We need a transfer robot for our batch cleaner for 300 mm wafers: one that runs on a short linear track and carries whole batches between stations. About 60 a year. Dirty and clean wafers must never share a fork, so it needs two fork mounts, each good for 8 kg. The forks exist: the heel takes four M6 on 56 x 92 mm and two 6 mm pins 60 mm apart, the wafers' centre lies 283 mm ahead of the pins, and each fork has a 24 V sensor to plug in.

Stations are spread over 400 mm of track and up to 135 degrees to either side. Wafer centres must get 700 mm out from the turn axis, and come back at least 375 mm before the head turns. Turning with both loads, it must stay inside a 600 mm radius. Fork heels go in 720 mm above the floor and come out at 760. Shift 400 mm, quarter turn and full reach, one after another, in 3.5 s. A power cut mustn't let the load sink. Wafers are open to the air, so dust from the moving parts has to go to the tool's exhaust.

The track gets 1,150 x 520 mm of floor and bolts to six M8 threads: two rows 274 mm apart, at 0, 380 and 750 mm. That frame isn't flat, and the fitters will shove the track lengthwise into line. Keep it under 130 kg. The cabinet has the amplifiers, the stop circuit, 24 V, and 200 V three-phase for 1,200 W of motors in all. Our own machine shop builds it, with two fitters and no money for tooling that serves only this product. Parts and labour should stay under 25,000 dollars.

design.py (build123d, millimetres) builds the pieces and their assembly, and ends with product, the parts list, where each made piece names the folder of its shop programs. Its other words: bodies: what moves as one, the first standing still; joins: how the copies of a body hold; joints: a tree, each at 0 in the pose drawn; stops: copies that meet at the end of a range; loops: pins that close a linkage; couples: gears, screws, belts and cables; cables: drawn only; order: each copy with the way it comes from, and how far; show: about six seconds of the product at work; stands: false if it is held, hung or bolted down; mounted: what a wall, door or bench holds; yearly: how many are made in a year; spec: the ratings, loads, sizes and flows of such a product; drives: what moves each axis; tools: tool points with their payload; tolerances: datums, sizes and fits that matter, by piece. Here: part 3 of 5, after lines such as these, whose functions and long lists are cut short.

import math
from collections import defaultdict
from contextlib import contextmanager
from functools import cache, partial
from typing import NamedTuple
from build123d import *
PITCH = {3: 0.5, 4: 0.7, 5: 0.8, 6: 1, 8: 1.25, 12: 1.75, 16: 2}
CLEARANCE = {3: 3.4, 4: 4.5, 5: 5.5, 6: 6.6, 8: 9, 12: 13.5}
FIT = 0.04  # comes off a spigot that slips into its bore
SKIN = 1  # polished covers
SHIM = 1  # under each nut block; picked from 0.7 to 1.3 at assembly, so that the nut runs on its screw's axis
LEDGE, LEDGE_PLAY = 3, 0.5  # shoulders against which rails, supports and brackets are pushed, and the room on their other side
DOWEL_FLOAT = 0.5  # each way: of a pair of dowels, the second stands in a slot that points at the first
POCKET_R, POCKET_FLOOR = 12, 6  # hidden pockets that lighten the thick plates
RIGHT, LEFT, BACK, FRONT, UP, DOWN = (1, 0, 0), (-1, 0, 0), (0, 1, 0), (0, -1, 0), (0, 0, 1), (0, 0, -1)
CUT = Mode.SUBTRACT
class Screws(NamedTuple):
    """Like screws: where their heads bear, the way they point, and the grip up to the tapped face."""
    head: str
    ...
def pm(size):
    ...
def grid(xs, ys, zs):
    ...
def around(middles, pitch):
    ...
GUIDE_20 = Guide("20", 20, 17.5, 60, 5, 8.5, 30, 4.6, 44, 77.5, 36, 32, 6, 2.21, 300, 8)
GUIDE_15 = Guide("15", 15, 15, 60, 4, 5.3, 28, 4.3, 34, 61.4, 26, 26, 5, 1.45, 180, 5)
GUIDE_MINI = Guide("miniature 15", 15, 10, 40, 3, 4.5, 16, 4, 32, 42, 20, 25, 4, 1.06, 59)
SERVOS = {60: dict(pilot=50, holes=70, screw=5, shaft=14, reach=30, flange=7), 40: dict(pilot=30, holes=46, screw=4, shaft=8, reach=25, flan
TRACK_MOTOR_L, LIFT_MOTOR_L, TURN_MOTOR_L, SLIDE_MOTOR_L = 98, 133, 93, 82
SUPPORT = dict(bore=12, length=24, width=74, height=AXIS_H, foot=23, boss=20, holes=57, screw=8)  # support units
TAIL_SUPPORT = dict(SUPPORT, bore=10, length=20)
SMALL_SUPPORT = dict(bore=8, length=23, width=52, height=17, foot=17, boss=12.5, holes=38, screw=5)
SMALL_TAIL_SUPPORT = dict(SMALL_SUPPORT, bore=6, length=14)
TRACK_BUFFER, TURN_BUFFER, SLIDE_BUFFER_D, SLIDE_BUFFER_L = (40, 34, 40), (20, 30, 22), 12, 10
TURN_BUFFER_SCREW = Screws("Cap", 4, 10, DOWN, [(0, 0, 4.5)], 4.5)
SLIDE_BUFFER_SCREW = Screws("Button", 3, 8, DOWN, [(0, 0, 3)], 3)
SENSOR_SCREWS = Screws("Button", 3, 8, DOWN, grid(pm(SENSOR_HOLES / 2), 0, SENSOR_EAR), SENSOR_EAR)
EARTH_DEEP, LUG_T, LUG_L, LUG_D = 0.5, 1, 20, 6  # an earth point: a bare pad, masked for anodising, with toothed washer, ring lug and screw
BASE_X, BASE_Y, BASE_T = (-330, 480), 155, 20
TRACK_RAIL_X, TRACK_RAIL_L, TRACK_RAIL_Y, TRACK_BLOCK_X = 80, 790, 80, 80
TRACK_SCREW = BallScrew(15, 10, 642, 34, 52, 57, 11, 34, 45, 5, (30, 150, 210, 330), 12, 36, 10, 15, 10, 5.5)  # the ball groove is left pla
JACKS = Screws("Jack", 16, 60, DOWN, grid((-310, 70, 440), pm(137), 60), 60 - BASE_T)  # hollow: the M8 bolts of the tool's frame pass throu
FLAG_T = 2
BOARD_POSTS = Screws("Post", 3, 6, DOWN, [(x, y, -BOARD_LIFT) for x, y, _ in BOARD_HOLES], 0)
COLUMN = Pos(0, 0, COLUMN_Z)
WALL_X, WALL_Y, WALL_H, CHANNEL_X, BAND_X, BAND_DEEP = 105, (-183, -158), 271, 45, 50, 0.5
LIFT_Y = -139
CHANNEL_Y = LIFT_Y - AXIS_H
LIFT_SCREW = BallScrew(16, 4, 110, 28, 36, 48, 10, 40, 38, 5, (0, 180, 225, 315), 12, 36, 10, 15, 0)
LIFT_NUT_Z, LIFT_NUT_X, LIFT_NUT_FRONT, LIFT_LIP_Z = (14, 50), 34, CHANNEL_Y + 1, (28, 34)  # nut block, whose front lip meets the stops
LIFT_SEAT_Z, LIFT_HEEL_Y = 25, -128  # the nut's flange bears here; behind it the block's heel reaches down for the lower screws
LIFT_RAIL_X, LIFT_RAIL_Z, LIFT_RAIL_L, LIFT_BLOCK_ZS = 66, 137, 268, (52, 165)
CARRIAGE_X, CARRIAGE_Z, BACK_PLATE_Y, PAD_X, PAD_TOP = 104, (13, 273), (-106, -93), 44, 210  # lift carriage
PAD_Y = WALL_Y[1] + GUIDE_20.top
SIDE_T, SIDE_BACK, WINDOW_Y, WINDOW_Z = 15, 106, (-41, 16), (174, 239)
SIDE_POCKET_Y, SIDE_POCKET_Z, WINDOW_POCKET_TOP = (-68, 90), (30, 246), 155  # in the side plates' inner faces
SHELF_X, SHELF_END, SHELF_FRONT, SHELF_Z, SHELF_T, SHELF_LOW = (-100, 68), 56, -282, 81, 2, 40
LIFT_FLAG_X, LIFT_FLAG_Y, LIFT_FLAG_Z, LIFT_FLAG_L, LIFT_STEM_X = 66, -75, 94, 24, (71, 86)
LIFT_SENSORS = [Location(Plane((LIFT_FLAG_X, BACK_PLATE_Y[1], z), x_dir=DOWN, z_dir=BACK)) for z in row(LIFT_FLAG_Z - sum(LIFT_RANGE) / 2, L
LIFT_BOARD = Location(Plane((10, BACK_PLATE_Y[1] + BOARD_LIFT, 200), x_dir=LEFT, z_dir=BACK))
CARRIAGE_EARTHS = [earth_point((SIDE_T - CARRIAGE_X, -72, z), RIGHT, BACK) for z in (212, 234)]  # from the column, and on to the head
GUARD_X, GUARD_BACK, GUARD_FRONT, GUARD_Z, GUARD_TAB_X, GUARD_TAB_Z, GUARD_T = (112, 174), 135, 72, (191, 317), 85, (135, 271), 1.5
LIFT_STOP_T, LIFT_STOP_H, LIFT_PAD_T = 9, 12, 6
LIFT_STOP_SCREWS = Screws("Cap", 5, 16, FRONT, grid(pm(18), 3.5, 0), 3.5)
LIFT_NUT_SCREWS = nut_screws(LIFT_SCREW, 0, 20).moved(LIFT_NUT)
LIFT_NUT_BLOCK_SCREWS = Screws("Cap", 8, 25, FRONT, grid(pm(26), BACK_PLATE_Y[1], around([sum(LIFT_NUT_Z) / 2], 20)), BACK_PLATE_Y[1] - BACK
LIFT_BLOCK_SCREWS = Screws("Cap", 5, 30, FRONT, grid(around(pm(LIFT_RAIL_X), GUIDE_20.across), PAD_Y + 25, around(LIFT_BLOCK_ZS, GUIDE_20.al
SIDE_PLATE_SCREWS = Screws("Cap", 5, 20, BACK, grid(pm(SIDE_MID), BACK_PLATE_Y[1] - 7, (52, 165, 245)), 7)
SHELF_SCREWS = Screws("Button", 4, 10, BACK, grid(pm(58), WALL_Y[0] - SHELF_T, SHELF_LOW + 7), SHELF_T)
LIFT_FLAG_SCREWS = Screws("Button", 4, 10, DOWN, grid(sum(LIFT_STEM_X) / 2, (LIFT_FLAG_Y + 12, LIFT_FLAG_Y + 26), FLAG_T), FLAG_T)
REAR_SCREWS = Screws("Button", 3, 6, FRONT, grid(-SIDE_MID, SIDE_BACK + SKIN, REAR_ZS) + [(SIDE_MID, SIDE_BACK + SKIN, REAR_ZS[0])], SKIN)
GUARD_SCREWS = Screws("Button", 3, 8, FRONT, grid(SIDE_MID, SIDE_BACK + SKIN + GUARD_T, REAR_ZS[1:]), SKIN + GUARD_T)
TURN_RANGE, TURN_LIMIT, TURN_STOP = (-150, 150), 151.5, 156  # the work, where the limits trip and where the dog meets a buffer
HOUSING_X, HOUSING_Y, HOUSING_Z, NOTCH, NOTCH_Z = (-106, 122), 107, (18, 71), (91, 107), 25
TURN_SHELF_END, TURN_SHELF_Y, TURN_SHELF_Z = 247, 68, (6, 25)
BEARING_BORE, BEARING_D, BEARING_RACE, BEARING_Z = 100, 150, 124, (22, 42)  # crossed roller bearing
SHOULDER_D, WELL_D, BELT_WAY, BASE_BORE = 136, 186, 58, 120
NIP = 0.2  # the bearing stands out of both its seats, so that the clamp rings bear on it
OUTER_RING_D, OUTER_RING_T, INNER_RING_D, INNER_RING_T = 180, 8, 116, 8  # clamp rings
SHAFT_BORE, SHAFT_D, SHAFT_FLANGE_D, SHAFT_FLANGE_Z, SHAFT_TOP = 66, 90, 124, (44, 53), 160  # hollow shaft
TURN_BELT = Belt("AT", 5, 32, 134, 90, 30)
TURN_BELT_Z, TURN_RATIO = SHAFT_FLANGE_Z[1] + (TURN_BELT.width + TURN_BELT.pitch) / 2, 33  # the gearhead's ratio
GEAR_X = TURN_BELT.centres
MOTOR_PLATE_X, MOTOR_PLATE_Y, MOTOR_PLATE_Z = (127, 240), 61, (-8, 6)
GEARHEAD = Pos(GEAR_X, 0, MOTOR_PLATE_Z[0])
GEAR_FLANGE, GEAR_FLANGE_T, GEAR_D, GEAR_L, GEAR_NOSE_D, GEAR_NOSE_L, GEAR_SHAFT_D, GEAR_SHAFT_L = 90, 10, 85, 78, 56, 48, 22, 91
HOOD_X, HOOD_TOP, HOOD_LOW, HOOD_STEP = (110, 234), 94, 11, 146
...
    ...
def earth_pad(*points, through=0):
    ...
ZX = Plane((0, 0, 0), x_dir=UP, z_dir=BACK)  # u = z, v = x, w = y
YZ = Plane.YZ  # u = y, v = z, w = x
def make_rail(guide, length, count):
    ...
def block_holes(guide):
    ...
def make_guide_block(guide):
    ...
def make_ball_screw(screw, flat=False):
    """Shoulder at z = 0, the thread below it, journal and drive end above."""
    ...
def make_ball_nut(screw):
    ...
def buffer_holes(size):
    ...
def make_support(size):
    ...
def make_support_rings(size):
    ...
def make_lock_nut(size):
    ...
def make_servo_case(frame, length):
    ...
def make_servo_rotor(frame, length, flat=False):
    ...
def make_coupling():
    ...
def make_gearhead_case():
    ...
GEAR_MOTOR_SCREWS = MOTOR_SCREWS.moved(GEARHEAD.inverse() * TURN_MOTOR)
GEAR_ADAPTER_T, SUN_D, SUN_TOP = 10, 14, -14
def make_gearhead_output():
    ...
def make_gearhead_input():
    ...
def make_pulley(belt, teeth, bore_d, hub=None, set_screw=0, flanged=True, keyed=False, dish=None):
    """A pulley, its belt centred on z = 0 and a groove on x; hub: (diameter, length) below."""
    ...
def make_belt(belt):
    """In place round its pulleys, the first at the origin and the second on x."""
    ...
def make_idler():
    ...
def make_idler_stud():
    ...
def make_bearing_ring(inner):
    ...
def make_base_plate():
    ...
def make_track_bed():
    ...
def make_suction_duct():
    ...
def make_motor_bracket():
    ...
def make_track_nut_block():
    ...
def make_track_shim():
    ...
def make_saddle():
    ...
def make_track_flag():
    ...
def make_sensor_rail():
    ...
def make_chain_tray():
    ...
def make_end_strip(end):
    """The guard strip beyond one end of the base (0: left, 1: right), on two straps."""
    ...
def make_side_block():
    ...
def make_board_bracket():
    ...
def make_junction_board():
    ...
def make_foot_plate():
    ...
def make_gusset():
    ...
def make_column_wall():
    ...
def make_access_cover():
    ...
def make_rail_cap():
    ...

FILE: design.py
def make_chain_shelf():
    with BuildPart() as shelf:
        folded([(WALL_Y[0], SHELF_LOW), (WALL_Y[0], SHELF_Z), (SHELF_FRONT, SHELF_Z)], SHELF_T, SHELF_X, YZ)
        block((SHELF_END, SHELF_X[1]), (SHELF_FRONT, WALL_Y[0]), (SHELF_Z - 20, SHELF_Z), CUT)
        clearance(SHELF_SCREWS)
        clinch_holes(SHELF_T, *[p.moved(COLUMN.inverse()) for p in SHELF_NUTS])
    return shelf.part


def make_lift_stop():
    with BuildPart() as bar:
        block(pm(LIFT_NUT_X), (0, LIFT_STOP_T), pm(LIFT_STOP_H / 2))
        clearance(LIFT_STOP_SCREWS, sunk=LIFT_STOP_T)
    return bar.part


def make_lift_nut_block():
    root, back, (low, high) = CHANNEL_Y + LIFT_STOP_T + 1, BACK_PLATE_Y[0] - SHIM, LIFT_NUT_Z
    with BuildPart() as part:
        block(pm(LIFT_NUT_X), (LIFT_HEEL_Y, back), (low, LIFT_SEAT_Z))
        rod(LIFT_SCREW.flange_d + 2, (low, LIFT_SEAT_Z), at=(0, LIFT_Y), mode=CUT)  # room for the nut's flange
        block(pm(LIFT_NUT_X), (root, back), (LIFT_SEAT_Z, high))
        block(pm(LIFT_NUT_X), (LIFT_NUT_FRONT, root), LIFT_LIP_Z)
        bore(LIFT_SCREW.nut_d, (LIFT_SEAT_Z, high), at=(0, LIFT_Y))
        tapped(LIFT_NUT_SCREWS, LIFT_NUT_BLOCK_SCREWS)
    return part.part


def make_lift_shim():
    with BuildPart() as shim:
        slab(LIFT_NUT_Z, pm(LIFT_NUT_X + 2), (BACK_PLATE_Y[0] - SHIM, BACK_PLATE_Y[0]), 1, ZX, Mode.ADD)
        clearance(LIFT_NUT_BLOCK_SCREWS)
    return shim.part


def make_back_plate():
    with BuildPart() as plate:
        block(pm(CARRIAGE_X), BACK_PLATE_Y, CARRIAGE_Z)
        for s in pm(1):
            block((s * PAD_X, s * CARRIAGE_X), (PAD_Y, BACK_PLATE_Y[0]), (CARRIAGE_Z[0], PAD_TOP))
        clearance(LIFT_BLOCK_SCREWS, SIDE_PLATE_SCREWS, sunk=30)
        clearance(LIFT_NUT_BLOCK_SCREWS)
        tapped(SENSOR_SCREWS.moved(*LIFT_SENSORS), BOARD_POSTS.moved(LIFT_BOARD))
    return plate.part


def make_side_plate(s):
    """The lift carriage's side at +x (s = 1) or, with the cable window, at -x."""
    with BuildPart() as plate:
        block((s * (CARRIAGE_X - SIDE_T), s * CARRIAGE_X), (BACK_PLATE_Y[1], SIDE_BACK), CARRIAGE_Z)
        slab(SIDE_POCKET_Y, SIDE_POCKET_Z if s > 0 else (SIDE_POCKET_Z[0], WINDOW_POCKET_TOP), (0, s * (CARRIAGE_X - POCKET_FLOOR)), POCKET_R, YZ)
        if s < 0:
            slab(WINDOW_Y, WINDOW_Z, pm(CARRIAGE_X), 8.5, YZ)
            tapped(TIE_POST)
            earth_pad(*CARRIAGE_EARTHS)
        tapped(*[p.side("x", s) for p in (SIDE_PLATE_SCREWS, TURN_BASE_SCREWS.moved(Pos(0, 0, CARRIAGE_Z[1])), REAR_SCREWS)], *[GUARD_SCREWS] * (s > 0))
    return plate.part


def make_lift_flag():
    x, y, (low, top) = LIFT_FLAG_X + FLAG_T / 2, LIFT_FLAG_Y, around([LIFT_FLAG_Z], LIFT_FLAG_L)
    with BuildPart() as flag:
        folded([(y, top), (y, 0), (y + 32, 0)], FLAG_T, LIFT_STEM_X, YZ)
        folded([(x, BACK_PLATE_Y[1] + 7), (x, y), (LIFT_STEM_X[1], y)], FLAG_T, (low, top))
        clearance(LIFT_FLAG_SCREWS)
    return flag.part


def make_rear_cover():
    with BuildPart() as cover:
        slab((CARRIAGE_Z[0], CARRIAGE_Z[1] - 0.5), pm(CARRIAGE_X), (SIDE_BACK, SIDE_BACK + SKIN), 1, ZX, Mode.ADD)
        clearance(REAR_SCREWS, GUARD_SCREWS)
    return cover.part


def make_cable_guard():
    seat, t, bend = SIDE_BACK + SKIN, GUARD_T, 2 * GUARD_T
    with BuildPart() as guard:
        folded([(GUARD_TAB_X, seat), (GUARD_X[0] + t, seat), (GUARD_X[0] + t, GUARD_BACK - t), (GUARD_X[1] - t, GUARD_BACK - t), (GUARD_X[1] - t, GUARD_FRONT)], t, (GUARD_TAB_Z[0], GUARD_Z[1] - bend))
        block((GUARD_X[0] - 2 * bend, GUARD_X[1]), (0, GUARD_BACK), (GUARD_TAB_Z[0], GUARD_Z[0]), CUT)
        block((GUARD_TAB_X, GUARD_X[0] + 2 * bend), (0, GUARD_BACK), (GUARD_TAB_Z[1] - 2, GUARD_Z[1]), CUT)  # the turn motor's leads leave here
        folded([(GUARD_BACK, GUARD_Z[1] - 2 * bend), (GUARD_BACK, GUARD_Z[1]), (GUARD_FRONT, GUARD_Z[1])], t, (GUARD_X[0] + 2 * bend, GUARD_X[1] - bend - t), YZ)
        block((GUARD_X[0], HOUSING_X[1] + 2), (0, HOUSING_Y + 2), (GUARD_Z[1] - bend, GUARD_Z[1]), CUT)
        clearance(GUARD_SCREWS)
    return guard.part


# ---------------------------------------------------------------- turn unit
def make_turn_base():
    x = HOUSING_X[1]
    with BuildPart() as base:
        prism([(HOUSING_X[0], -HOUSING_Y), (x, -HOUSING_Y), (x, -TURN_SHELF_Y, 8.5), (TURN_SHELF_END, -TURN_SHELF_Y), (TURN_SHELF_END, TURN_SHELF_Y),
               (x, TURN_SHELF_Y, 8.5), (x, HOUSING_Y), (HOUSING_X[0], HOUSING_Y)], (0, TURN_SHELF_Z[1]))
        block((HOUSING_X[0], x), pm(HOUSING_Y), (HOUSING_Z[0], TURN_SHELF_Z[1]), CUT)
        block((x, TURN_SHELF_END), pm(HOUSING_Y), (0, TURN_SHELF_Z[0]), CUT)
        block((x, x + 9), (TURN_SHELF_Y, HOUSING_Y), (HOUSING_Z[0], TURN_SHELF_Z[1]), CUT)
        block((x, x + 9), (-HOUSING_Y, -TURN_SHELF_Y), (HOUSING_Z[0], TURN_SHELF_Z[1]), CUT)
        Hole(BASE_BORE / 2)
        slot((GEAR_X - 3, 0), (GEAR_X + 3, 0), GEAR_NOSE_D + 2, TURN_SHELF_Z)
        clearance(TURN_BASE_SCREWS, sunk=10)
        tapped(HOUSING_SCREWS, through=HOUSING_Z[0])
        tapped(MOTOR_PLATE_SCREWS, through=TURN_SHELF_Z[1] - TURN_SHELF_Z[0])
        tapped(TENSION_SCREWS, *HOOD_SCREWS, STRAP_SCREWS)
        reamed(HOUSING_DOWELS)
    return base.part


def make_turn_housing():
    with BuildPart() as housing:
        block(HOUSING_X, pm(HOUSING_Y), HOUSING_Z)
        for s in pm(1):
            for x in (NOTCH, (-NOTCH[0], -2 * NOTCH[1])):
                slab(x, (s * NOTCH[0], s * 2 * HOUSING_Y), (NOTCH_Z, HOUSING_Z[1]), 5.5)
        rod(WELL_D, (BEARING_Z[1] - NIP, HOUSING_Z[1]), mode=CUT)
        block((0, HOUSING_X[1]), pm(BELT_WAY), (BEARING_Z[1] + OUTER_RING_T, HOUSING_Z[1]), CUT)
        bore(BEARING_D + FIT, (BEARING_Z[1] - NIP, BEARING_Z[0]))  # H7
        Hole(SHOULDER_D / 2)
        clearance(HOUSING_SCREWS)
        tapped(OUTER_RING_SCREWS, DISC_SCREWS, *DRUM_SCREWS.values(), BOARD_POSTS.moved(TURN_BOARD), tie_screw(PAIR[0]).moved(*HOUSING_TIES))
        hole_and_slot(HOUSING_DOWELS)
    return housing.part


SHAFT_PROFILE = [(SHAFT_BORE, BEARING_Z[0] + NIP), (BEARING_BORE - 2, BEARING_Z[0] + NIP), (BEARING_BORE, BEARING_Z[0] + NIP + 1), (BEARING_BORE, BEARING_Z[1]), (INNER_RING_D, BEARING_Z[1]),
                 (INNER_RING_D, SHAFT_FLANGE_Z[0]), (SHAFT_FLANGE_D, SHAFT_FLANGE_Z[0]), (SHAFT_FLANGE_D, SHAFT_FLANGE_Z[1]), (SHAFT_D - FIT, SHAFT_FLANGE_Z[1]),
                 (SHAFT_D - FIT, SHAFT_TOP - 1), (SHAFT_D - FIT - 2, SHAFT_TOP), (SHAFT_BORE, SHAFT_TOP)]


def make_hollow_shaft():
    with BuildPart() as shaft:
        turned(SHAFT_PROFILE)
        tapped(INNER_RING_SCREWS, HUB_SCREWS, LIMIT_FLAG_SCREWS)
        tapped(PULLEY_SCREWS, through=SHAFT_FLANGE_Z[1] - BEARING_Z[1])
    return shaft.part


def ring_profile(inside, outside, low, high, edge=0.4):
    return [(inside + 2 * edge, low), (outside - 2 * edge, low), (outside, low + edge), (outside, high - edge), (outside - 2 * edge, high), (inside + 2 * edge, high), (inside, high - edge), (inside, low + edge)]


OUTER_RING_PROFILE = ring_profile(SHOULDER_D, OUTER_RING_D, BEARING_Z[1], BEARING_Z[1] + OUTER_RING_T)
INNER_RING_PROFILE = ring_profile(SHAFT_BORE, INNER_RING_D, BEARING_Z[0] - INNER_RING_T, BEARING_Z[0])


def make_outer_clamp_ring():
    with BuildPart() as ring:
        turned(OUTER_RING_PROFILE)
        clearance(OUTER_RING_SCREWS, sunk=OUTER_RING_T)
    return ring.part


def make_inner_clamp_ring():
    with BuildPart() as ring:
        turned(INNER_RING_PROFILE)
        clearance(INNER_RING_SCREWS)
    return ring.part


HUB_PROFILE = [(SHAFT_D + 1, HUB_Z[0]), (HUB_D - 1, HUB_Z[0]), (HUB_D, HUB_Z[0] + 0.5), (HUB_D, HUB_Z[1]), (HUB_PILOT_D - FIT, HUB_Z[1]), (HUB_PILOT_D - FIT, HUB_Z[1] + HUB_PILOT_H - 0.5),
               (HUB_PILOT_D - FIT - 1, HUB_Z[1] + HUB_PILOT_H), (HUB_BORE, HUB_Z[1] + HUB_PILOT_H), (HUB_BORE, SHAFT_TOP), (SHAFT_D, SHAFT_TOP), (SHAFT_D, HUB_Z[0] + 0.5)]


def make_hub():
    on_hub = Pos(0, 0, HUB_Z[1])
    with BuildPart() as hub:
        turned(HUB_PROFILE)
        clearance(HUB_SCREWS, sunk=HUB_Z[1] - HUB_SCREWS.at[0][2])
        tapped(HEAD_SCREWS.moved(on_hub))
        reamed(HEAD_DOWEL.moved(on_hub))
    return hub.part


def make_gear_plate():
    with BuildPart() as plate:
        slab(MOTOR_PLATE_X, pm(MOTOR_PLATE_Y), MOTOR_PLATE_Z, 2, mode=Mode.ADD)
        bore(GEAR_NOSE_D, MOTOR_PLATE_Z, at=(GEAR_X, 0))
        for x, y, _ in MOTOR_PLATE_SCREWS.at:
            slot((x - 2.5, y), (x + 2.5, y), CLEARANCE[6], MOTOR_PLATE_Z)
        tapped(GEAR_SCREWS.moved(GEARHEAD), through=MOTOR_PLATE_Z[1] - MOTOR_PLATE_Z[0])
        tapped(TENSION_BOLT, GEAR_PLATE_HOLE)
    return plate.part


def make_tension_plate():
    with BuildPart() as plate:
        slab(pm(16), (MOTOR_PLATE_Z[0] - 1, 22), (TURN_SHELF_END, TURN_SHELF_END + TENSION_T), 1.5, YZ, Mode.ADD)
        clearance(TENSION_SCREWS, TENSION_BOLT)
    return plate.part


def make_drive_hood():
    side, bend, x = TURN_SHELF_Y + SKIN, 2 * SKIN, HOUSING_X[1] + 1
    with BuildPart() as hood:
        folded([(side, HOOD_LOW), (side, HOOD_TOP), (-side, HOOD_TOP), (-side, HOOD_LOW)], SKIN, (HOOD_X[0], HOOD_X[1] - bend), YZ)
        folded([(HOOD_TOP, HOOD_X[1] - 2 * bend), (HOOD_TOP, HOOD_X[1]), (TURN_SHELF_Z[1] + 0.5, HOOD_X[1])], SKIN, pm(side - bend), ZX)
        block((0, x), pm(side), (0, HOUSING_Z[1] + 0.5), CUT)
        block((0, HOOD_STEP), pm(side), (0, TURN_SHELF_Z[1] + 0.5), CUT)
        prism([(0, -side), (0, side), (x - 7, side), (x - 7, side - 6), (x, DRUM_NOSE_Y + 1), (x, -DRUM_NOSE_Y - 1), (x - 7, 6 - side), (x - 7, -side)], (HOUSING_Z[1], HOOD_TOP), mode=CUT)
        clearance(*HOOD_SCREWS)
    return hood.part


def make_drum_half(half):
    a, b, _, pitch = DRUM_HALVES[half]
    seam, tab = math.copysign(0.3, a[0]), drum_tab(half)
    with BuildPart() as drum:
        folded([(seam, a[1]), a, b, (b[0], 0)], DRUM_T, (HOUSING_Z[1], DRUM_TOP))
        slab((-3, 3), (-3, 3.5 * DRUM_T), pm(pitch / 2 + 7), 0.1, tab)
        folded([(-DRUM_T, 8), (-DRUM_T, 0), (DRUM_TAB, 0)], DRUM_T, pm(pitch / 2 + 5), tab)
        mirror(about=Plane.XZ)
        if half == "nose":
            slab(pm(DRUM_NOSE_Y - 8), (0, TURN_BELT_Z + TURN_BELT.width / 2 + 3), (DRUM_R, 2 * DRUM_R), 2, YZ)
        else:
            rod(DRUM_GROMMET_HOLE, (-2 * DRUM_R, 0), YZ, (0, DRUM_LEAD_Z), CUT)
        clearance(DRUM_SCREWS[half])
        clinch_holes(DRUM_T, *DRUM_NUTS[half])
    return drum.part


def make_drum_joiner():
    with BuildPart() as plate:
        slab(JOINER_Z, pm(JOINER_X), (DRUM_R, DRUM_R + SKIN), 1, ZX, Mode.ADD)
        clearance(JOINER_SCREWS[1])
    return plate.part


def make_cable_cowl():
    x = -DRUM_R
    half = [(x, -COWL_Y - 14), (x, SKIN - COWL_Y), (COWL_X + SKIN, SKIN - COWL_Y)]
    with BuildPart() as cowl:
        folded(half + [(u, -v) for u, v in half[::-1]], SKIN, (COWL_LOW, DRUM_TOP - 1))
        block((x - 3.5, 0), pm(DRUM_R), (0, HOUSING_Z[1] + 1), CUT)
        clearance(COWL_SCREWS)
    return cowl.part


def make_disc():
    with BuildPart() as disc:
        rod(DISC_D, (DRUM_TOP, DISC_TOP))
        rod(DISC_WELL, (DRUM_TOP, DISC_TOP - DISC_WEB), mode=CUT)
        Hole(DISC_BORE / 2)
        rod(DISC_HOLE_D, (DRUM_TOP, DISC_TOP), at=DISC_HOLE, mode=CUT)  # for the home sensor's lead
        clearance(DISC_SCREWS, sunk=DISC_T)
        tapped(STOP_BLOCK_SCREWS.moved(STOP_BLOCK), through=DISC_T)
        tapped(SENSOR_SCREWS.moved(HOME_SENSOR), SENSOR_SCREWS.moved(*LIMIT_SENSORS), *RIM_SCREWS)
        reamed(STOP_DOWELS.moved(STOP_BLOCK))
    return disc.part


def make_rim_band():
    with BuildPart() as band:
        with BuildSketch(Plane.XZ):
            with Locations((DISC_D / 2 + SKIN / 2, DRUM_TOP + DISC_T / 2)):
                Rectangle(SKIN, DISC_T)
        revolve(axis=Axis.Z, revolution_arc=180 - RIM_GAP)
        clearance(*[p._replace(grip=2 * SKIN).moved(Rot(0, 0, -RIM_GAP / 2)) for p in RIM_SCREWS])
    return band.part


def make_origin_strap():
    x = HOUSING_X[0]
    with BuildPart() as strap:
        folded([(STRAP_Z[2] - STRAP_T, ORIGIN_PIN[0] + 9), (STRAP_Z[2] - STRAP_T, STRAP_X + STRAP_T), (STRAP_Z[1], STRAP_X + STRAP_T), (STRAP_Z[1], x), (STRAP_Z[0], x)], STRAP_T, STRAP_Y, ZX)
        rod(ORIGIN_PIN_D, (STRAP_Z[2] - STRAP_T, STRAP_Z[2]), at=ORIGIN_PIN, mode=CUT)
        clearance(STRAP_SCREWS)
    return strap.part

def make_stop_block():
    (near, far), web, end = STOP_BLOCK_X, STOP_WEB_T / 2, STOP_BLOCK_L / 2
    pocket = web + TURN_BUFFER[2] + 2  # the dog's corner passes here
    half = [(STOP_WEB_X, web), (STOP_WALL_X, web, 5.5), (STOP_WALL_X, pocket, 5.5), (near, pocket), (near, end), (far, end)]
    with BuildPart() as part:
        prism(half + [(x, -y, *r) for x, y, *r in half[::-1]], (0, STOP_BLOCK_H))
        clearance(STOP_BLOCK_SCREWS, sunk=STOP_BLOCK_H)
        tapped(TURN_BUFFER_SCREW.moved(TURN_BUFFERS[0]), through=STOP_WEB_T)
        hole_and_slot(STOP_DOWELS)  # the slot lies across the blow, so both dowels take it
    return part.part


def make_turn_dog():
    short = math.radians(180 - TURN_STOP)
    flank = [(r, r * math.tan(short) - (STOP_WEB_T / 2 + TURN_BUFFER[2]) / math.cos(short)) for r in DOG_R]
    with BuildPart() as dog:
        block(DOG_R, pm(DOG_FOOT_W / 2), (-DOG_FOOT_T, 0))
        prism(flank + [(x, -y) for x, y in flank[::-1]], (-DOG_H, 0))
        tapped(DOG_SCREW)
        reamed(DOG_DOWELS, through=DOG_FOOT_T)
    return dog.part


def make_home_flag():
    low = DISC_TOP + 8 - HUB_Z[1]
    with BuildPart() as flag:
        folded([(low, -FLAG_T / 2), (0, -FLAG_T / 2), (0, 17)], FLAG_T, pm(10), ZX)
        for s in pm(1):
            block(pm(2), (s * 4, s * 10), (low, -12), CUT)
        clearance(HOME_FLAG_SCREWS)
    return flag.part


def make_limit_flag():
    (low, arm, top), near, far = LIMIT_FLAG_Z, (SHAFT_D - FIT) / 2, LIMIT_R - FLAG_T / 2
    with BuildPart() as flag:
        folded([(low, near), (arm, near), (arm, far), (top, far)], FLAG_T, pm(LIMIT_FLAG_W / 2), ZX)
        clearance(LIMIT_FLAG_SCREWS)
    return flag.part


# ---------------------------------------------------------------- head
def make_head_plate():
    x, y, support, rail = BULGE_X - 6, BULGE_Y - SKIN - 0.5, SMALL_SUPPORT["width"] / 2, SLIDE_RAIL_Y - GUIDE_15.width / 2
    front = [(-HEAD_X, -HEAD_Y), (-x, -HEAD_Y, 5.5), (-x, -y, 2), (x, -y, 2), (x, -HEAD_Y, 5.5), (HEAD_X, -HEAD_Y)]
    with BuildPart() as plate:
        prism(front + [(-p[0], -p[1], *p[2:]) for p in front], (0, HEAD_T))
        for half in HALVES:
            for ledge in ((-rail, -support - LEDGE_PLAY), (support, rail)):  # the rails lie against the outside of two ledges, the screw's supports against the inner one
                slab(pm(SLIDE_RAIL_L / 2), [SLIDE_Y + y for y in ledge], (HEAD_T, HEAD_T + LEDGE), 1, Plane(half), Mode.ADD)
        bore(HUB_PILOT_D, (0, HEAD_T))
        clearance(HEAD_SCREWS, sunk=HEAD_T)
        reamed(HEAD_DOWEL, above=True)
        clearance(DOG_SCREW.moved(DOG), sunk=HEAD_T)
        reamed(DOG_DOWELS.moved(DOG), above=True)
        tapped(HOME_FLAG_SCREWS.moved(HOME_FLAG))
        earth_pad(HEAD_EARTH, through=HEAD_T - EARTH_DEEP)
        rod(ORIGIN_PIN_D, (0, HEAD_T), at=ORIGIN_PIN, mode=CUT)
        for half in HALVES:
            slide = half * SLIDE
            slot(*[(GROOVE_X, y) for y in GROOVE_Y], GROOVE_W, (GROOVE_Z, HEAD_T + LEDGE), Plane(half))
            rod(AMP_HOLE_D, (0, HEAD_T), Plane(half), (GROOVE_X, AMPLIFIER.position.Y), CUT)
            rod(LEAD_HOLE_D, (0, HEAD_T), Plane(half), LEAD_HOLE, CUT)
            rod(LEAD_WELL_D, (LEAD_WEB, HEAD_T), Plane(half), LEAD_HOLE, CUT)
            tapped(*[p.moved(slide) for p in (SLIDE_RAIL_SCREWS, SLIDE_SUPPORT_SCREWS, SENSOR_SCREWS.moved(*SLIDE_SENSORS))],
                   *[p.moved(half) for p in (MAST_FOOT_SCREWS, AMP_SCREWS.moved(AMPLIFIER), AMP_COVER_SCREWS, LEAD_COVER_SCREWS, STAY_SCREWS, BOARD_POSTS.moved(HEAD_BOARD))], through=HEAD_T)
            tapped(END_SCREWS.moved(half), SLIDE_PLATE_SCREWS.moved(slide), ANCHOR_SCREWS.moved(slide))
    return plate.part


def make_end_plate():
    x = (-END_X, -HEAD_X)
    with BuildPart() as plate:
        block(x, pm(HEAD_Y), (0, TIER_H))
        for y in around(pm(SLIDE_Y), 2 * RUNNER_Y + BLADE_T):
            slot((y, SLIT_Z + SLIT_W / 2), (y, 2 * TIER_H), SLIT_W, x, YZ)
        slab((HATCH_Y[0] + 10, HATCH_Y[1] - 10), (20, 42), x, 4, YZ)
        rod(SCREW_WAY_D, x, YZ, (SLIDE_Y, SLIDE_AXIS), CUT)
        clearance(END_SCREWS, SLIDE_PLATE_SCREWS.moved(SLIDE), ANCHOR_SCREWS.moved(HALVES[1] * SLIDE))
        tapped(HATCH_SCREWS, BELT_COVER_SCREWS, through=END_T)
        tapped(SPINE_SCREWS, DECK_SCREWS, DECK_STUDS.moved(HALVES[1]), MIDDLE_DECK_SCREWS.side("x", -1), *[p.moved(half).side("x", -1) for p in (SIDE_COVER_SCREWS, DECK_EDGE_SCREWS) for half in HALVES])
    return plate.part


def make_side_cover():
    half = [(END_X, -HEAD_Y), (BULGE_X - SKIN, -HEAD_Y), (BULGE_X - SKIN, SKIN - BULGE_Y)]
    with BuildPart() as cover:
        folded(half + [(-x, y) for x, y in half[::-1]], SKIN, (0, TIER_H + SKIN))
        clearance(SIDE_COVER_SCREWS)
    return cover.part


def lipped_sheet(y):
    folded([(y[0], TIER_H + DECK_LIP), (y[0], TIER_H), (y[1], TIER_H), (y[1], TIER_H + DECK_LIP)], SKIN, pm(END_X), YZ)


def make_deck():
    """Between a slide's blades. With its two rear screws out it draws back from under the stage."""
    with BuildPart() as deck:
        lipped_sheet(around([SLIDE_Y], 2 * (RUNNER_Y - BLADE_PLAY)))
        for x, y, _ in DECK_STUDS.at:
            slot((x, y), (2 * x, y), DECK_STUDS.d + 1.4, (TIER_H, TIER_H + SKIN))
        clearance(DECK_SCREWS)
    return deck.part


def make_middle_deck():
    with BuildPart() as deck:
        lipped_sheet(pm(-SLIDE_Y - RUNNER_Y - BLADE_T - BLADE_PLAY))
        clearance(MIDDLE_DECK_SCREWS)
        for half in HALVES:
            rod(SPINE_HOLE_D, (TIER_H, TIER_H + SKIN), Plane(half), SPINE_HOLE, CUT)
            clearance(SPINE_SCREWS.moved(half))
    return deck.part


def make_deck_edge():
    y, gap = SLIDE_Y - RUNNER_Y - BLADE_T - BLADE_PLAY, 0.3
    x, front = BULGE_X - SKIN - gap, SKIN + gap - BULGE_Y
    half = [(END_X, y), (END_X, gap - HEAD_Y), (x, gap - HEAD_Y, 2), (x, front, 2)]
    with BuildPart() as edge:
        prism(half + [(-u, *rest) for u, *rest in half[::-1]], (TIER_H, TIER_H + SKIN))
        block(pm(x - 6), (y - 3 * SKIN, y), (TIER_H, TIER_H + SKIN), CUT)  # bend relief
        folded([(front, TIER_H), (y, TIER_H), (y, TIER_H + DECK_LIP)], SKIN, pm(x - 8), YZ)
        clearance(DECK_EDGE_SCREWS)
    return edge.part


def make_hatch():
    with BuildPart() as cover:
        slab(HATCH_Y, HATCH_Z, (-END_X - SKIN, -END_X), 1, YZ, Mode.ADD)
        clearance(HATCH_SCREWS)
    return cover.part


def make_belt_cover():
    (y0, y1), (z0, z1), x, bend = BELT_COVER_Y, BELT_COVER_Z, BELT_COVER_X, 2 * SKIN
    with BuildPart() as cover:
        folded([(-END_X, y0 - 13), (-END_X, y0 + SKIN), (x + SKIN, y0 + SKIN), (x + SKIN, y1 - SKIN), (-END_X, y1 - SKIN), (-END_X, y1 + 13)], SKIN, (z0 + bend, z1 - bend))
        block((-END_X - 3.5, 0), pm(HEAD_Y), (z0, 10.5), CUT)
        folded([(z0, -END_X - 3.5), (z0, x), (z1, x), (z1, -END_X - 3.5)], SKIN, (y0 + bend, y1 - bend), ZX)
        clearance(BELT_COVER_SCREWS)
    return cover.part


def make_spine_floor():
    with BuildPart() as plate:
        slab(pm(SPINE_X + 3), pm(SPINE_Y + 2), (SPINE_Z[0], SPINE_BED), 1.5, mode=Mode.ADD)
        clearance(PARTITION_SCREWS)
        for half in HALVES:
            clearance(SPINE_SCREWS.moved(half), SPINE_END_SCREWS.moved(half))
            rod(SPINE_HOLE_D, SPINE_Z, Plane(half), SPINE_HOLE, CUT)
            slab((-2 * SPINE_X, 6 - SPINE_FLAP), (-2 * SPINE_Y, SKIN - SPINE_Y), SPINE_Z, 5.5, Plane(half))  # for the cover's flap
            tapped(SPINE_FOOT_SCREW.moved(half))
            tapped(LOOP_CLIP_SCREW.moved(half), through=SPINE_FLOOR)
    return plate.part


def make_spine_end():
    y, top = SPINE_Y - SKIN, SPINE_Z[1] - SKIN
    with BuildPart() as plate:
        prism([(-y, SPINE_BED), (y, SPINE_BED), (y, top), (6 - y, top), (6 - y, top - 5, 4), (-y, top - 5)], (-SPINE_X, END_T - SPINE_X), YZ)
        tapped(SPINE_END_SCREWS, SPINE_TOP_SCREWS, SPINE_FLAP_SCREWS)
    return plate.part


def make_partition():
    with BuildPart() as plate:
        block(pm(PARTITION_X), pm(PARTITION_T / 2), (SPINE_BED, PARTITION_TOP))
        block(pm(PARTITION_X), pm(PARTITION_T / 4), (PARTITION_TOP, SPINE_Z[1] - 2 * SKIN))  # a thinner web between the two cable arms
        tapped(PARTITION_SCREWS)
    return plate.part


def make_spine_cover():
    with BuildPart() as cover:
        folded([(SPINE_Y, SPINE_Z[0]), (SPINE_Y, SPINE_Z[1]), (-SPINE_Y, SPINE_Z[1]), (-SPINE_Y, SPINE_Z[0])], SKIN, pm(SPINE_X), YZ)
        for s, half in zip((1, -1), HALVES):  # each side is open where its cable arm runs
            block((-s * SPINE_FLAP, s * SPINE_X), (s * (3 - SPINE_Y), -s * SPINE_Y), SPINE_Z, CUT)
            clearance(*[p.moved(half) for p in (SPINE_TOP_SCREWS, SPINE_FLAP_SCREWS, SPINE_FOOT_SCREW)])
    return cover.part


def make_sensor_bracket():
    y, edge, tip = MAST_Y, MAST_Y + MAST_W, MAST_Y + MAST_REACH
    with BuildPart() as mast:
        prism([(y, 0), (tip, 0), (tip, MAST_WAIST), (edge, MAST_WAIST, 3.5), (edge, MAST_TOP - MAST_W, 3.5), (tip, MAST_TOP - MAST_W), (tip, MAST_TOP), (y, MAST_TOP)], around([MAST_X], MAST_T), YZ)
        tapped(HOLDER_SCREWS, CLIP_SCREWS, through=MAST_T)
        tapped(MAST_SCREWS)
    return mast.part


def make_beam_holder():
    with BuildPart() as holder:
        block(HOLDER_X, around([EYE[1]], HOLDER_L), around([EYE[2]], MAST_W))
        rod(EYE_D, EYE_Z, Plane(BEAM), mode=CUT)
        holes([BEAM * Location(Plane((0, 0, 0), z_dir=FRONT))], 3, 10)  # M3 for the set screw
        clearance(HOLDER_SCREWS)
    return holder.part


def make_bracket_foot():
    with BuildPart() as foot:
        slab(MAST_FOOT_X, MAST_FOOT_Y, (-MAST_FOOT_T, 0), 1.5, mode=Mode.ADD)
        clearance(MAST_FOOT_SCREWS, MAST_SCREWS)
    return foot.part


def make_amplifier_cover():
    y = AMP_COVER_Y[0]
    with BuildPart() as cover:
        folded([(AMP_COVER_Y[1], SKIN - AMP_COVER_H), (y + SKIN, SKIN - AMP_COVER_H), (y + SKIN, 0), (-211, 0)], SKIN, AMP_COVER_X, YZ)
        block((AMP_COVER_X[0], AMP_WINDOW[1]), (-BULGE_Y, y + 2), (-3, 0), CUT)
        block(AMP_WINDOW, (y, y + 2), (-9, 0), CUT)
        clearance(AMP_COVER_SCREWS)
    return cover.part


def make_lead_cover():
    x, (y0, y1), t = LEAD_COVER_X[0], LEAD_COVER_Y, LEAD_COVER_T
    with BuildPart() as cover:
        folded([(y1 + 14, 0), (y1 - t, 0), (y1 - t, t - LEAD_COVER_H), (y0, t - LEAD_COVER_H)], t, LEAD_COVER_X, YZ)
        folded([(-LEAD_COVER_H, x + 6), (-LEAD_COVER_H, x - 2 * t), (LEAD_COVER_LIP - LEAD_COVER_H, x - 2 * t)], t, (y0, y1 - 9), ZX)
        clearance(LEAD_COVER_SCREWS)
    return cover.part


def make_cover_stay():
    with BuildPart() as stay:
        folded([(-HEAD_Y, 0), (-BULGE_Y - SKIN, 0), (-BULGE_Y - SKIN, 7)], SKIN, STAY_X, YZ)
        clearance(STAY_SCREWS)
    return stay.part


# ---------------------------------------------------------------- slide
def make_slide_motor_plate():
    x = (-END_X, -END_X - SLIDE_PLATE_T)
    with BuildPart() as plate:
        slab(SLIDE_PLATE_Y, SLIDE_PLATE_Z, x, 2, YZ, Mode.ADD)
        bore(SERVOS[40]["pilot"], x, YZ, (SLIDE_MOTOR_Y, SLIDE_MOTOR_Z))
        for _, y, z in SLIDE_PLATE_SCREWS.at:
            slot(*[(y, z + shift) for shift in SLIDE_PLATE_SLOT], CLEARANCE[SLIDE_PLATE_SCREWS.d], x, YZ)
        tapped(SLIDE_MOTOR_SCREWS.moved(SLIDE_MOTOR), through=SLIDE_PLATE_T)
    return plate.part


def make_slide_nut_block():
    with BuildPart() as part:
        block(SLIDE_NUT_X, pm(SLIDE_NUT_Y), SLIDE_NUT_Z)
        bore(SLIDE_SCREW.nut_d, SLIDE_NUT_X, YZ, (0, SLIDE_AXIS))
        tapped(SLIDE_NUT_SCREWS, SLIDE_NUT_BLOCK_SCREWS)
    return part.part


def make_slide_shim():
    with BuildPart() as shim:
        slab(SLIDE_NUT_X, pm(SLIDE_NUT_Y), (SLIDE_NUT_Z[1], SLIDE_NUT_Z[1] + SHIM), 1, mode=Mode.ADD)
        clearance(SLIDE_NUT_BLOCK_SCREWS)
    return shim.part


def make_slide_carriage():
    with BuildPart() as plate:
        block(RUNNER_X, pm(RUNNER_Y), RUNNER_Z)
        block(RUNNER_X, pm(SLIDE_NUT_Y + 0.5), (RUNNER_Z[0], SLIDE_NUT_Z[1] + SHIM), CUT)
        for x, s, _ in grid(SLIDE_BLOCK_XS, pm(1), 0):  # the block screws' heads lie below the upper face
            slab(around([x], 38), (s * 25, s * 2 * RUNNER_Y), (RUNNER_Z[1] - RUNNER_SUNK, RUNNER_Z[1]), 5.5)
        clearance(RUNNER_SCREWS)
        clearance(SLIDE_NUT_BLOCK_SCREWS, sunk=5)
        tapped(*BLADE_SCREWS, SLIDE_FLAG_SCREWS, *[SLIDE_BUFFER_SCREW.moved(*pair) for pair in SLIDE_BUFFERS])
        for dowels in BLADE_DOWELS:
            reamed(dowels)
    return plate.part


def make_stage_blade(s):
    """The blade on the inner (s = 1) or outer side of the carriage."""
    y, top, shoulder = s * (RUNNER_Y + BLADE_T), STAGE_Z[0], TIER_H - 2
    with BuildPart() as blade:
        folded([(y, BLADE_LOW), (y, top), (s * BLADE_IN, top)][::s], BLADE_T, (RUNNER_X[0], BLADE_X[1]), YZ)
        slab((shoulder, 2 * top), (2 * RUNNER_X[0], BLADE_X[0]), pm(2 * RUNNER_Y), 2, ZX)
        slab((top - 8, 2 * top), BLADE_GAP, pm(2 * RUNNER_Y), 2.5, ZX)  # the driver reaches the block screws here
        prism([(BLADE_LOW, 140), (BLADE_LOW, BLADE_X[1]), (RUNNER_Z[0], BLADE_X[1])], pm(2 * RUNNER_Y), ZX, CUT)
        clearance(BLADE_SCREWS[s > 0], *[SLIDE_FLAG_SCREWS] * (s < 0))
        hole_and_slot(BLADE_DOWELS[s > 0], through=BLADE_T)
        clinch_holes(BLADE_T, STAGE_SCREWS.side("y", s))
    return blade.part


def make_slide_flag():
    y = -RUNNER_Y - BLADE_T
    with BuildPart() as flag:
        folded([(SLIDE_FLAG_Y + SKIN / 2, HEAD_T + 8), (SLIDE_FLAG_Y + SKIN / 2, 36), (y, 36), (y, 54)], SKIN, (SLIDE_FLAG_X - SLIDE_FLAG_L / 2, SLIDE_FLAG_X + 26), YZ)
        block((SLIDE_FLAG_X + SLIDE_FLAG_L / 2, 0), around([SLIDE_FLAG_Y], 4), (0, 29), CUT)
        block((2 * SLIDE_FLAG_X, SLIDE_FLAG_X + 3), (y - 4, 0), (0, TIER_H), CUT)  # round the head of a blade screw
        clearance(SLIDE_FLAG_SCREWS)
    return flag.part


def make_belt_anchor():
    x = END_X + ANCHOR_T
    with BuildPart() as anchor:
        folded([(ANCHOR_TOP, 200), (ANCHOR_TOP, x), (1, x)], ANCHOR_T, around([-CLAMP_Y], ANCHOR_W), ZX)
        clearance(ANCHOR_SCREWS)
        tapped(ANCHOR_CLAMP_SCREWS, through=ANCHOR_T)
    return anchor.part


def make_stage_floor():
    t, x = STAGE_Z[1] - STAGE_Z[0], ANCHOR_CLAMP.position.X
    with BuildPart() as plate:
        block(STAGE_X, STAGE_Y, STAGE_Z)
        for s, y in zip(pm(1), STAGE_Y):  # the rails' shoulders
            block(STAGE_X, (s * (FORK_RAIL_Y + GUIDE_MINI.width / 2), y), (STAGE_Z[1], STAGE_Z[1] + LEDGE))
        slab([x - travel - s for travel, s in zip(SLIDE_RANGE, pm(CLAMP_L / 2 + RELIEF_END))], RELIEF_Y, (STAGE_Z[1] - RELIEF_DEEP, STAGE_Z[1]), 6.5)
        slot(*[(x - travel - s, -CLAMP_Y) for travel, s in zip(SLIDE_RANGE, pm(CLAMP_L / 2))], 9, STAGE_Z)
        clearance(STAGE_SCREWS, sunk=t)
        clearance(IDLER_STUDS)
        slot(*[(IDLERS[1].position.X + shift, 0) for shift in IDLER_SLOT], CLEARANCE[IDLER_STUDS.d], STAGE_Z)
        tapped(FORK_RAIL_SCREWS, through=t)
        tapped(*STAGE_END_SCREWS)
    return plate.part


def make_stage_end():
    x = pm(END_T / 2)
    with BuildPart() as plate:
        prism([(STAGE_Y[0], STAGE_Z[0]), (STAGE_Y[1], STAGE_Z[0]), (STAGE_Y[1], STAGE_TOP, 2), (STAGE_Y[0], STAGE_TOP)], x, YZ)
        for y in pm(FORK_BLADE_Y):
            slot((y, FORK_RUNNER_Z[0] + SLIT_W / 2), (y, 2 * STAGE_TOP), SLIT_W, x, YZ)
        clearance(STAGE_END_SCREWS[0].moved(STAGE_ENDS[0].inverse()))
        tapped(STAGE_TOP_SCREWS, STAGE_SIDE_SCREWS)
    return plate.part

def make_stage_top():
    x, top, y = (STAGE_X[0] - END_T, STAGE_X[1] + END_T), STAGE_TOP + SKIN, STAGE_Y[1] + SKIN
    with BuildPart() as cover:
        folded([(y, STAGE_Z[0] + 1), (y, top), (STAGE_Y[0] + 0.3, top)], SKIN, x, YZ)
        slab((STAGE_BULGE[0] + 2, STAGE_BULGE[1] - 2), (-BULGE_Y - SLIDE_Y + 1.3, 0), (STAGE_TOP, top), 1.5, mode=Mode.ADD)
        for y in pm(FORK_BLADE_Y):
            slot((FORK_RUNNER_X[0] + SLIDE_RANGE[0] - 2, y), (2 * x[1], y), FORK_BLADE_T + 2 * BLADE_PLAY, (STAGE_TOP, top))
        clearance(STAGE_TOP_SCREWS.moved(*STAGE_ENDS))
    return cover.part


def make_stage_side():
    y, out, (x0, x1) = STAGE_Y[0], SKIN - BULGE_Y - SLIDE_Y, STAGE_BULGE
    with BuildPart() as cover:
        folded([(STAGE_X[1] + END_T + 1, y), (x1 - SKIN, y), (x1 - SKIN, out), (x0 + SKIN, out), (x0 + SKIN, y), (STAGE_X[0] - END_T - 1, y)], SKIN, (STAGE_SKIRT, STAGE_TOP + SKIN))
        block((HEAD_X + 2, 2 * x1), (2 * out, 0), (0, STAGE_Z[0]), CUT)
        clearance(STAGE_SIDE_SCREWS.moved(*STAGE_ENDS))
    return cover.part


def make_fork_carriage():
    y, low = FORK_RUNNER_Y[1], FORK_RUNNER_Z[0]
    with BuildPart() as plate:
        block(FORK_RUNNER_X, FORK_RUNNER_Y, (low - 2, FORK_RUNNER_Z[1]))
        block(FORK_RUNNER_X, pm(y), (low - 2, low), CUT)  # what is left is the outer guide blocks' shoulder
        block(FORK_RUNNER_X, pm(FORK_RIB_Y), (low, FORK_RIB_TOP))
        for s in pm(1):
            slab(WAIST_X, (s * FORK_RIB_Y, s * 2 * y), (0, FORK_RIB_TOP), 3.5)
        clearance(FORK_RUNNER_SCREWS)
        tapped(*FORK_BLADE_SCREWS, CLAMP_SCREWS.moved(FORK_CLAMP), *[SLIDE_BUFFER_SCREW.moved(*pair) for pair in FORK_BUFFERS])
        for dowel in FORK_BLADE_DOWELS:
            reamed(dowel)
    return plate.part


def make_fork_blade(s):
    """An angle that stands on two wings of the carriage and is screwed to the side of its rib."""
    t, top, wing, low, across = FORK_BLADE_T, SEAT_Z[0], FORK_RUNNER_Z[1], FORK_BLADE_LOW, pm(2 * FORK_BLADE_Y)
    y, nose, front = s * (FORK_RIB_Y + t), FORK_RUNNER_Z[0] + 1.5, FORK_RUNNER_X[1]
    dowel = FORK_BLADE_DOWELS[s > 0]
    x, _, z = dowel.at[0]
    with BuildPart() as blade:
        folded([(y, low), (y, top), (s * FORK_FLANGE_Y, top)][::s], t, (FORK_RUNNER_X[0], SEAT_X[1]), YZ)
        slab((top - 2 * t - 1, 2 * top), (2 * FORK_RUNNER_X[0], FORK_FLANGE_X), across, 0.9, ZX)
        slab((0, wing), (2 * FORK_RUNNER_X[0], WAIST_X[0] + 6), across, 2.5, ZX)
        prism([(0, WAIST_X[1] - 7), (wing, WAIST_X[1] - 7, 3.5), (wing, front + 4, 30), (nose, front + 30), (nose, 2 * SEAT_X[1]), (0, 2 * SEAT_X[1])], across, ZX, CUT)
        clearance(FORK_BLADE_SCREWS[s > 0])
        slot((z - DOWEL_FLOAT, x), (z + DOWEL_FLOAT, x), dowel.d + FORK_DOWEL_PLAY, across, ZX)
        clinch_holes(t, SEAT_SCREWS.side("y", s))
    return blade.part


def make_fork_seat():
    t = SEAT_Z[1] - SEAT_Z[0]
    with BuildPart() as seat:
        slab(SEAT_X, SEAT_Y, SEAT_Z, 2, mode=Mode.ADD)
        clearance(SEAT_SCREWS, sunk=t)
        tapped(FORK_PAD_SCREWS, FORK_HOLES, FORK_BOLTS, FORK_HEEL_SCREWS, ARM_SCREWS, FORK_SOCKET_SCREWS.moved(FORK_SOCKET), through=t)
        reamed(FORK_PINS)
    return seat.part


def make_fork_pad():
    with BuildPart() as pad:
        slab((SEAT_X[0], PAD_END), (SEAT_Y[0], PAD_IN), (SEAT_Z[1], FORK_PAD_TOP), 2, mode=Mode.ADD)
        clearance(FORK_PAD_SCREWS, FORK_PINS, FORK_HOLES)
    return pad.part


def make_fork_clamp():
    """The fence against which a fork's heel is pushed."""
    with BuildPart() as clamp:
        slab((CLAMP_START, SEAT_X[1]), SEAT_Y, (SEAT_Z[1], FORK_CLAMP_TOP), 2, mode=Mode.ADD)
        clearance(FORK_BOLTS)
        clearance(FORK_HEEL_SCREWS, sunk=6)
    return clamp.part


def make_cable_arm():
    (x0, x1), (y0, y1), z, bend = ARM_X, ARM_Y, SEAT_Z[1], 2 * ARM_T
    with BuildPart() as arm:
        prism([(x1, y0, 2), (x1, y1 - bend), (x0 + 16, y1 - bend, 4), (x0 + 16, ARM_TIP), (x0 + 4, ARM_TIP), (x0 + 4, y0, 4)], (z, z + ARM_T))
        folded([(z - 16, x0), (z + ARM_T, x0), (z + ARM_T, x0 + 6)], ARM_T, (ARM_TIP - 20, ARM_TIP), ZX)
        folded([(y1, z - ARM_RIB), (y1, z + ARM_T), (y1 - 2 * bend, z + ARM_T)], ARM_T, (x0 + 90, x1), YZ)  # stiffening edge; the cable climbs on to the arm behind it
        rod(GROMMET_HOLE, (x0, x0 + ARM_T), YZ, ARM_EYE, CUT)
        clearance(ARM_SCREWS)
    return arm.part


# ---------------------------------------------------------------- parts list
ALUMINIUM, STAINLESS = "aluminium 6061-T6", "stainless steel 304"
MIRROR = "polished stainless steel"
MAKERS, PIECES = {}, {}


def made(name, maker, material=ALUMINIUM, finish=None):
    finish = finish or ("natural anodised aluminium" if material == ALUMINIUM else "stainless steel")
    MAKERS[name], PIECES[name] = maker, {"folder": name.lower().replace(" ", "_"), "material": material, "finish": finish}


def bought(name, maker, sold_as, material=None, finish=None, grams=None, threads=(), **more):
    entry = {"bought": sold_as, "material": material, "finish": finish, "grams": grams, "threads": list(threads), **more}
    MAKERS[name], PIECES[name] = maker, {k: v for k, v in entry.items() if v}


def thread(male, d, z0, z1, pitch=None):
    return {"male": male, "d": d, "pitch": pitch or PITCH[d], "from": (0, 0, z0), "to": (0, 0, z1)}


for name, maker in {
    "Base plate": make_base_plate, "Track bed": make_track_bed, "Motor bracket": make_motor_bracket, "Track nut block": make_track_nut_block, "Saddle": make_saddle,
    "Side block": make_side_block, "Foot plate": make_foot_plate, "Gusset": make_gusset, "Column wall": make_column_wall, "Lift nut block": make_lift_nut_block,
    "Back plate": make_back_plate, "Side plate": partial(make_side_plate, 1), "Window plate": partial(make_side_plate, -1), "Turn base": make_turn_base,
    "Turn housing": make_turn_housing, "Outer clamp ring": make_outer_clamp_ring, "Inner clamp ring": make_inner_clamp_ring, "Gear plate": make_gear_plate,
    "Disc": make_disc, "Stop block": make_stop_block, "Hub": make_hub, "Head plate": make_head_plate, "End plate": make_end_plate, "Spine floor": make_spine_floor,
    "Spine end": make_spine_end, "Sensor bracket": make_sensor_bracket, "Bracket foot": make_bracket_foot, "Slide motor plate": make_slide_motor_plate,
    "Slide nut block": make_slide_nut_block, "Slide carriage": make_slide_carriage, "Stage floor": make_stage_floor, "Stage end": make_stage_end,
    "Fork carriage": make_fork_carriage, "Fork seat": make_fork_seat, "Fork clamp": make_fork_clamp, "Partition": make_partition,
    "Fork pad": make_fork_pad, "Lift stop": make_lift_stop, "Turn dog": make_turn_dog, "Beam holder": make_beam_holder,
}.items():
    made(name, maker)
for name, maker in {
    "Track flag": make_track_flag, "Sensor rail": make_sensor_rail, "Chain tray": make_chain_tray, "Left end strip": partial(make_end_strip, 0),
    "Right end strip": partial(make_end_strip, 1), "Board bracket": make_board_bracket, "Access cover": make_access_cover, "Chain shelf": make_chain_shelf,
    "Lift flag": make_lift_flag, "Hollow shaft": make_hollow_shaft, "Tension plate": make_tension_plate, "Origin strap": make_origin_strap, "Home flag": make_home_flag,
    "Inner stage blade": partial(make_stage_blade, 1), "Outer stage blade": partial(make_stage_blade, -1), "Slide flag": make_slide_flag, "Belt anchor": make_belt_anchor,
    "Inner fork blade": partial(make_fork_blade, 1), "Outer fork blade": partial(make_fork_blade, -1), "Cable arm": make_cable_arm, "Cover stay": make_cover_stay,
    "Limit flag": make_limit_flag, "Track shim": make_track_shim, "Lift shim": make_lift_shim, "Slide shim": make_slide_shim,
}.items():
    made(name, maker, STAINLESS)
for name, maker in {
    "Rail cap": make_rail_cap, "Rear cover": make_rear_cover, "Cable guard": make_cable_guard, "Drive hood": make_drive_hood, "Drum back": partial(make_drum_half, "back"),
    "Drum nose": partial(make_drum_half, "nose"), "Drum joiner": make_drum_joiner, "Cable cowl": make_cable_cowl, "Rim band": make_rim_band, "Side cover": make_side_cover,
    "Deck": make_deck, "Hatch": make_hatch, "Belt cover": make_belt_cover, "Spine cover": make_spine_cover, "Amplifier cover": make_amplifier_cover,
    "Lead cover": make_lead_cover, "Stage top": make_stage_top, "Stage side": make_stage_side, "Middle deck": make_middle_deck, "Deck edge": make_deck_edge,
}.items():
    made(name, maker, STAINLESS, MIRROR)
PIECES["Base plate"]["threads"] = JACKS.threads(BASE_T)
made("Suction duct", make_suction_duct, "aluminium 6063-T6", "natural anodised aluminium")
made("Junction board", make_junction_board, "FR4", "green")

for name, guide, length, count, finish in [("Track", GUIDE_20, TRACK_RAIL_L, 13, "blackened steel"), ("Lift", GUIDE_20, LIFT_RAIL_L, 5, "blackened steel"),
                                           ("Slide", GUIDE_15, SLIDE_RAIL_L, 8, "ground steel"), ("Fork", GUIDE_MINI, FORK_RAIL_L, 10, "ground steel")]:
    sold_as = f"profile rail and carriage {guide.name}, {length} long"
    bought(f"{name} rail", partial(make_rail, guide, length, count), sold_as, "bearing steel", finish, round(guide.rail_grams_mm * length))
    bought(f"{name} guide block", partial(make_guide_block, guide), sold_as, "bearing steel", finish, guide.block_grams, block_holes(guide).threads(guide.deep))
for name, screw, grams in [("Track", TRACK_SCREW, (900, 330)), ("Lift", LIFT_SCREW, (200, 180)), ("Slide", SLIDE_SCREW, (360, 145))]:
    sold_as = f"ball screw and nut {screw.d} x {screw.lead}, thread {screw.thread} long"
    lock = (SUPPORT if screw.journal == SUPPORT["bore"] else SMALL_SUPPORT)["length"]
    bought(f"{name} screw", partial(make_ball_screw, screw, name == "Slide"), sold_as, "bearing steel", "blackened steel", grams[0], [thread(True, screw.journal, lock - 1, screw.journal_l, 1)])
    bought(f"{name} nut", partial(make_ball_nut, screw), sold_as, "bearing steel", "grey steel", grams[1])
for name, size, kind, grams in [("Fixed support", SUPPORT, "paired angular contact bearings 7001", (400, 40)), ("Tail support", TAIL_SUPPORT, "ball bearing 6000", (330, 15)),
                                ("Small fixed support", SMALL_SUPPORT, "paired angular contact bearings 708", (150, 15)), ("Small tail support", SMALL_TAIL_SUPPORT, "ball bearing 606", (90, 5))]:
    sold_as = f"screw support unit, bore {size['bore']}, {kind}"
    bought(name, partial(make_support, size), sold_as, "steel", "blackened steel", grams[0], [t for p in buffer_holes(size) for t in p.threads(size["length"])])
    bought(f"{name} bearing", partial(make_support_rings, size), sold_as, "bearing steel", "ground steel", grams[1])
for name, size in [("Lock nut", SUPPORT), ("Small lock nut", SMALL_SUPPORT)]:
    bought(name, partial(make_lock_nut, size), f"bearing lock nut M{size['bore']} x 1", "steel", "blackened steel", round(size["bore"] ** 3 / 130), [thread(False, size["bore"], 0, 0.65 * size["bore"], 1)])
for name, frame, length, rating, grams in [("Track", 60, TRACK_MOTOR_L, "400 W, 1.27 N m", (1000, 300)), ("Lift", 60, LIFT_MOTOR_L, "400 W, 1.27 N m, 24 V spring brake", (1450, 350)),
                                           ("Turn", 60, TURN_MOTOR_L, "200 W, 0.64 N m", (750, 200)), ("Slide", 40, SLIDE_MOTOR_L, "100 W, 0.32 N m", (380, 100))]:
    sold_as = f"AC servo motor with encoder, frame {frame}, 200 V {rating}, 3000 rpm"
    bought(f"{name} motor", partial(make_servo_case, frame, length), sold_as, "aluminium", "black paint", grams[0])
    bought(f"{name} rotor", partial(make_servo_rotor, frame, length, name == "Slide"), sold_as, "steel", "bright steel", grams[1])
GEARHEAD_NAME = f"planetary gearbox {TURN_RATIO}:1, low backlash, flange {GEAR_FLANGE}, keyed shaft {GEAR_SHAFT_D}, clamp hub {SERVOS[60]['shaft']}"
bought("Gearhead", make_gearhead_case, GEARHEAD_NAME, "aluminium", "black paint", 1100, GEAR_MOTOR_SCREWS.threads(GEAR_ADAPTER_T))
bought("Gearhead output", make_gearhead_output, GEARHEAD_NAME, "steel", "bright steel", 1000)
bought("Gearhead input", make_gearhead_input, GEARHEAD_NAME, "steel", "bright steel", 130)
BEARING_NAME = "crossed roller bearing 100 x 150 x 20, split outer ring, 50.9 kN"
bought("Turn bearing outer ring", partial(make_bearing_ring, False), BEARING_NAME, "bearing steel", "ground steel", 832)
bought("Turn bearing inner ring", partial(make_bearing_ring, True), BEARING_NAME, "bearing steel", "ground steel", 618)
bought("Coupling", make_coupling, "disc coupling 32, clamp hubs 10 and 14", "aluminium", "aluminium", 65)

# The driving pulleys are flanged and the driven ones are not, so that a belt goes on from the side together with its driving pulley.
PULLEYS = {"Drive pulley": (TURN_BELT, TURN_BELT.second, GEAR_SHAFT_D, (38, 12), 5, True, True), "Motor pulley": (SLIDE_BELT, SLIDE_BELT.first, SERVOS[40]["shaft"], (16, 6), 3),
           "Screw pulley": (SLIDE_BELT, SLIDE_BELT.second, SLIDE_SCREW.drive, (14, 6), 3, False)}


def set_screw_place(name):
    belt, _, _, (d, length), *_ = PULLEYS[name]
    return Location(Plane((0, d / 2, -(belt.width + belt.pitch + length) / 2), z_dir=BACK))


for (name, sizes), grams in zip(PULLEYS.items(), (160, 14, 12)):
    belt, teeth, shaft, (hub_d, _), d, *_ = sizes
    seat = Screws("Set", d, 0, FRONT, [tuple(set_screw_place(name).position)], 0)
    bought(name, partial(make_pulley, *sizes), f"timing pulley {belt.profile} {belt.pitch}, {teeth} teeth, {belt.width} mm belt, bore {shaft}, hub {hub_d}", "aluminium", "aluminium", grams, seat.threads((hub_d - shaft) / 2))
bought("Turn pulley", partial(make_pulley, TURN_BELT, TURN_BELT.first, SHAFT_D, flanged=False, dish=126), "timing pulley AT 5, 90 teeth, 32 mm belt, bore 90, six holes", "aluminium", "aluminium", 420)
bought("Turn belt", partial(make_belt, TURN_BELT), "timing belt AT5, polyurethane with steel cords, 32 wide, endless, 670 long", "TPU", "grey plastic", 73, flexible=True)
for name, belt, grams in [("Motor belt", SLIDE_BELT, 4), ("Doubling belt", LONG_BELT, 18)]:
    bought(name, partial(make_belt, belt), f"timing belt round-tooth {belt.pitch} mm, {belt.width} wide, endless, {belt.teeth * belt.pitch} long", "rubber", "black rubber", grams, flexible=True)
IDLER_NAME = "toothed idler HTD 3M, 30 teeth, with two ball bearings on a stud M5"
bought("Idler", make_idler, IDLER_NAME, "aluminium", "aluminium", 16)
bought("Idler stud", make_idler_stud, IDLER_NAME, "steel", "bright steel", 22, [thread(True, IDLER_STUDS.d, STAGE_Z[1] - LONG_BELT_Z, STAGE_Z[1] - LONG_BELT_Z - IDLER_STUDS.length)])
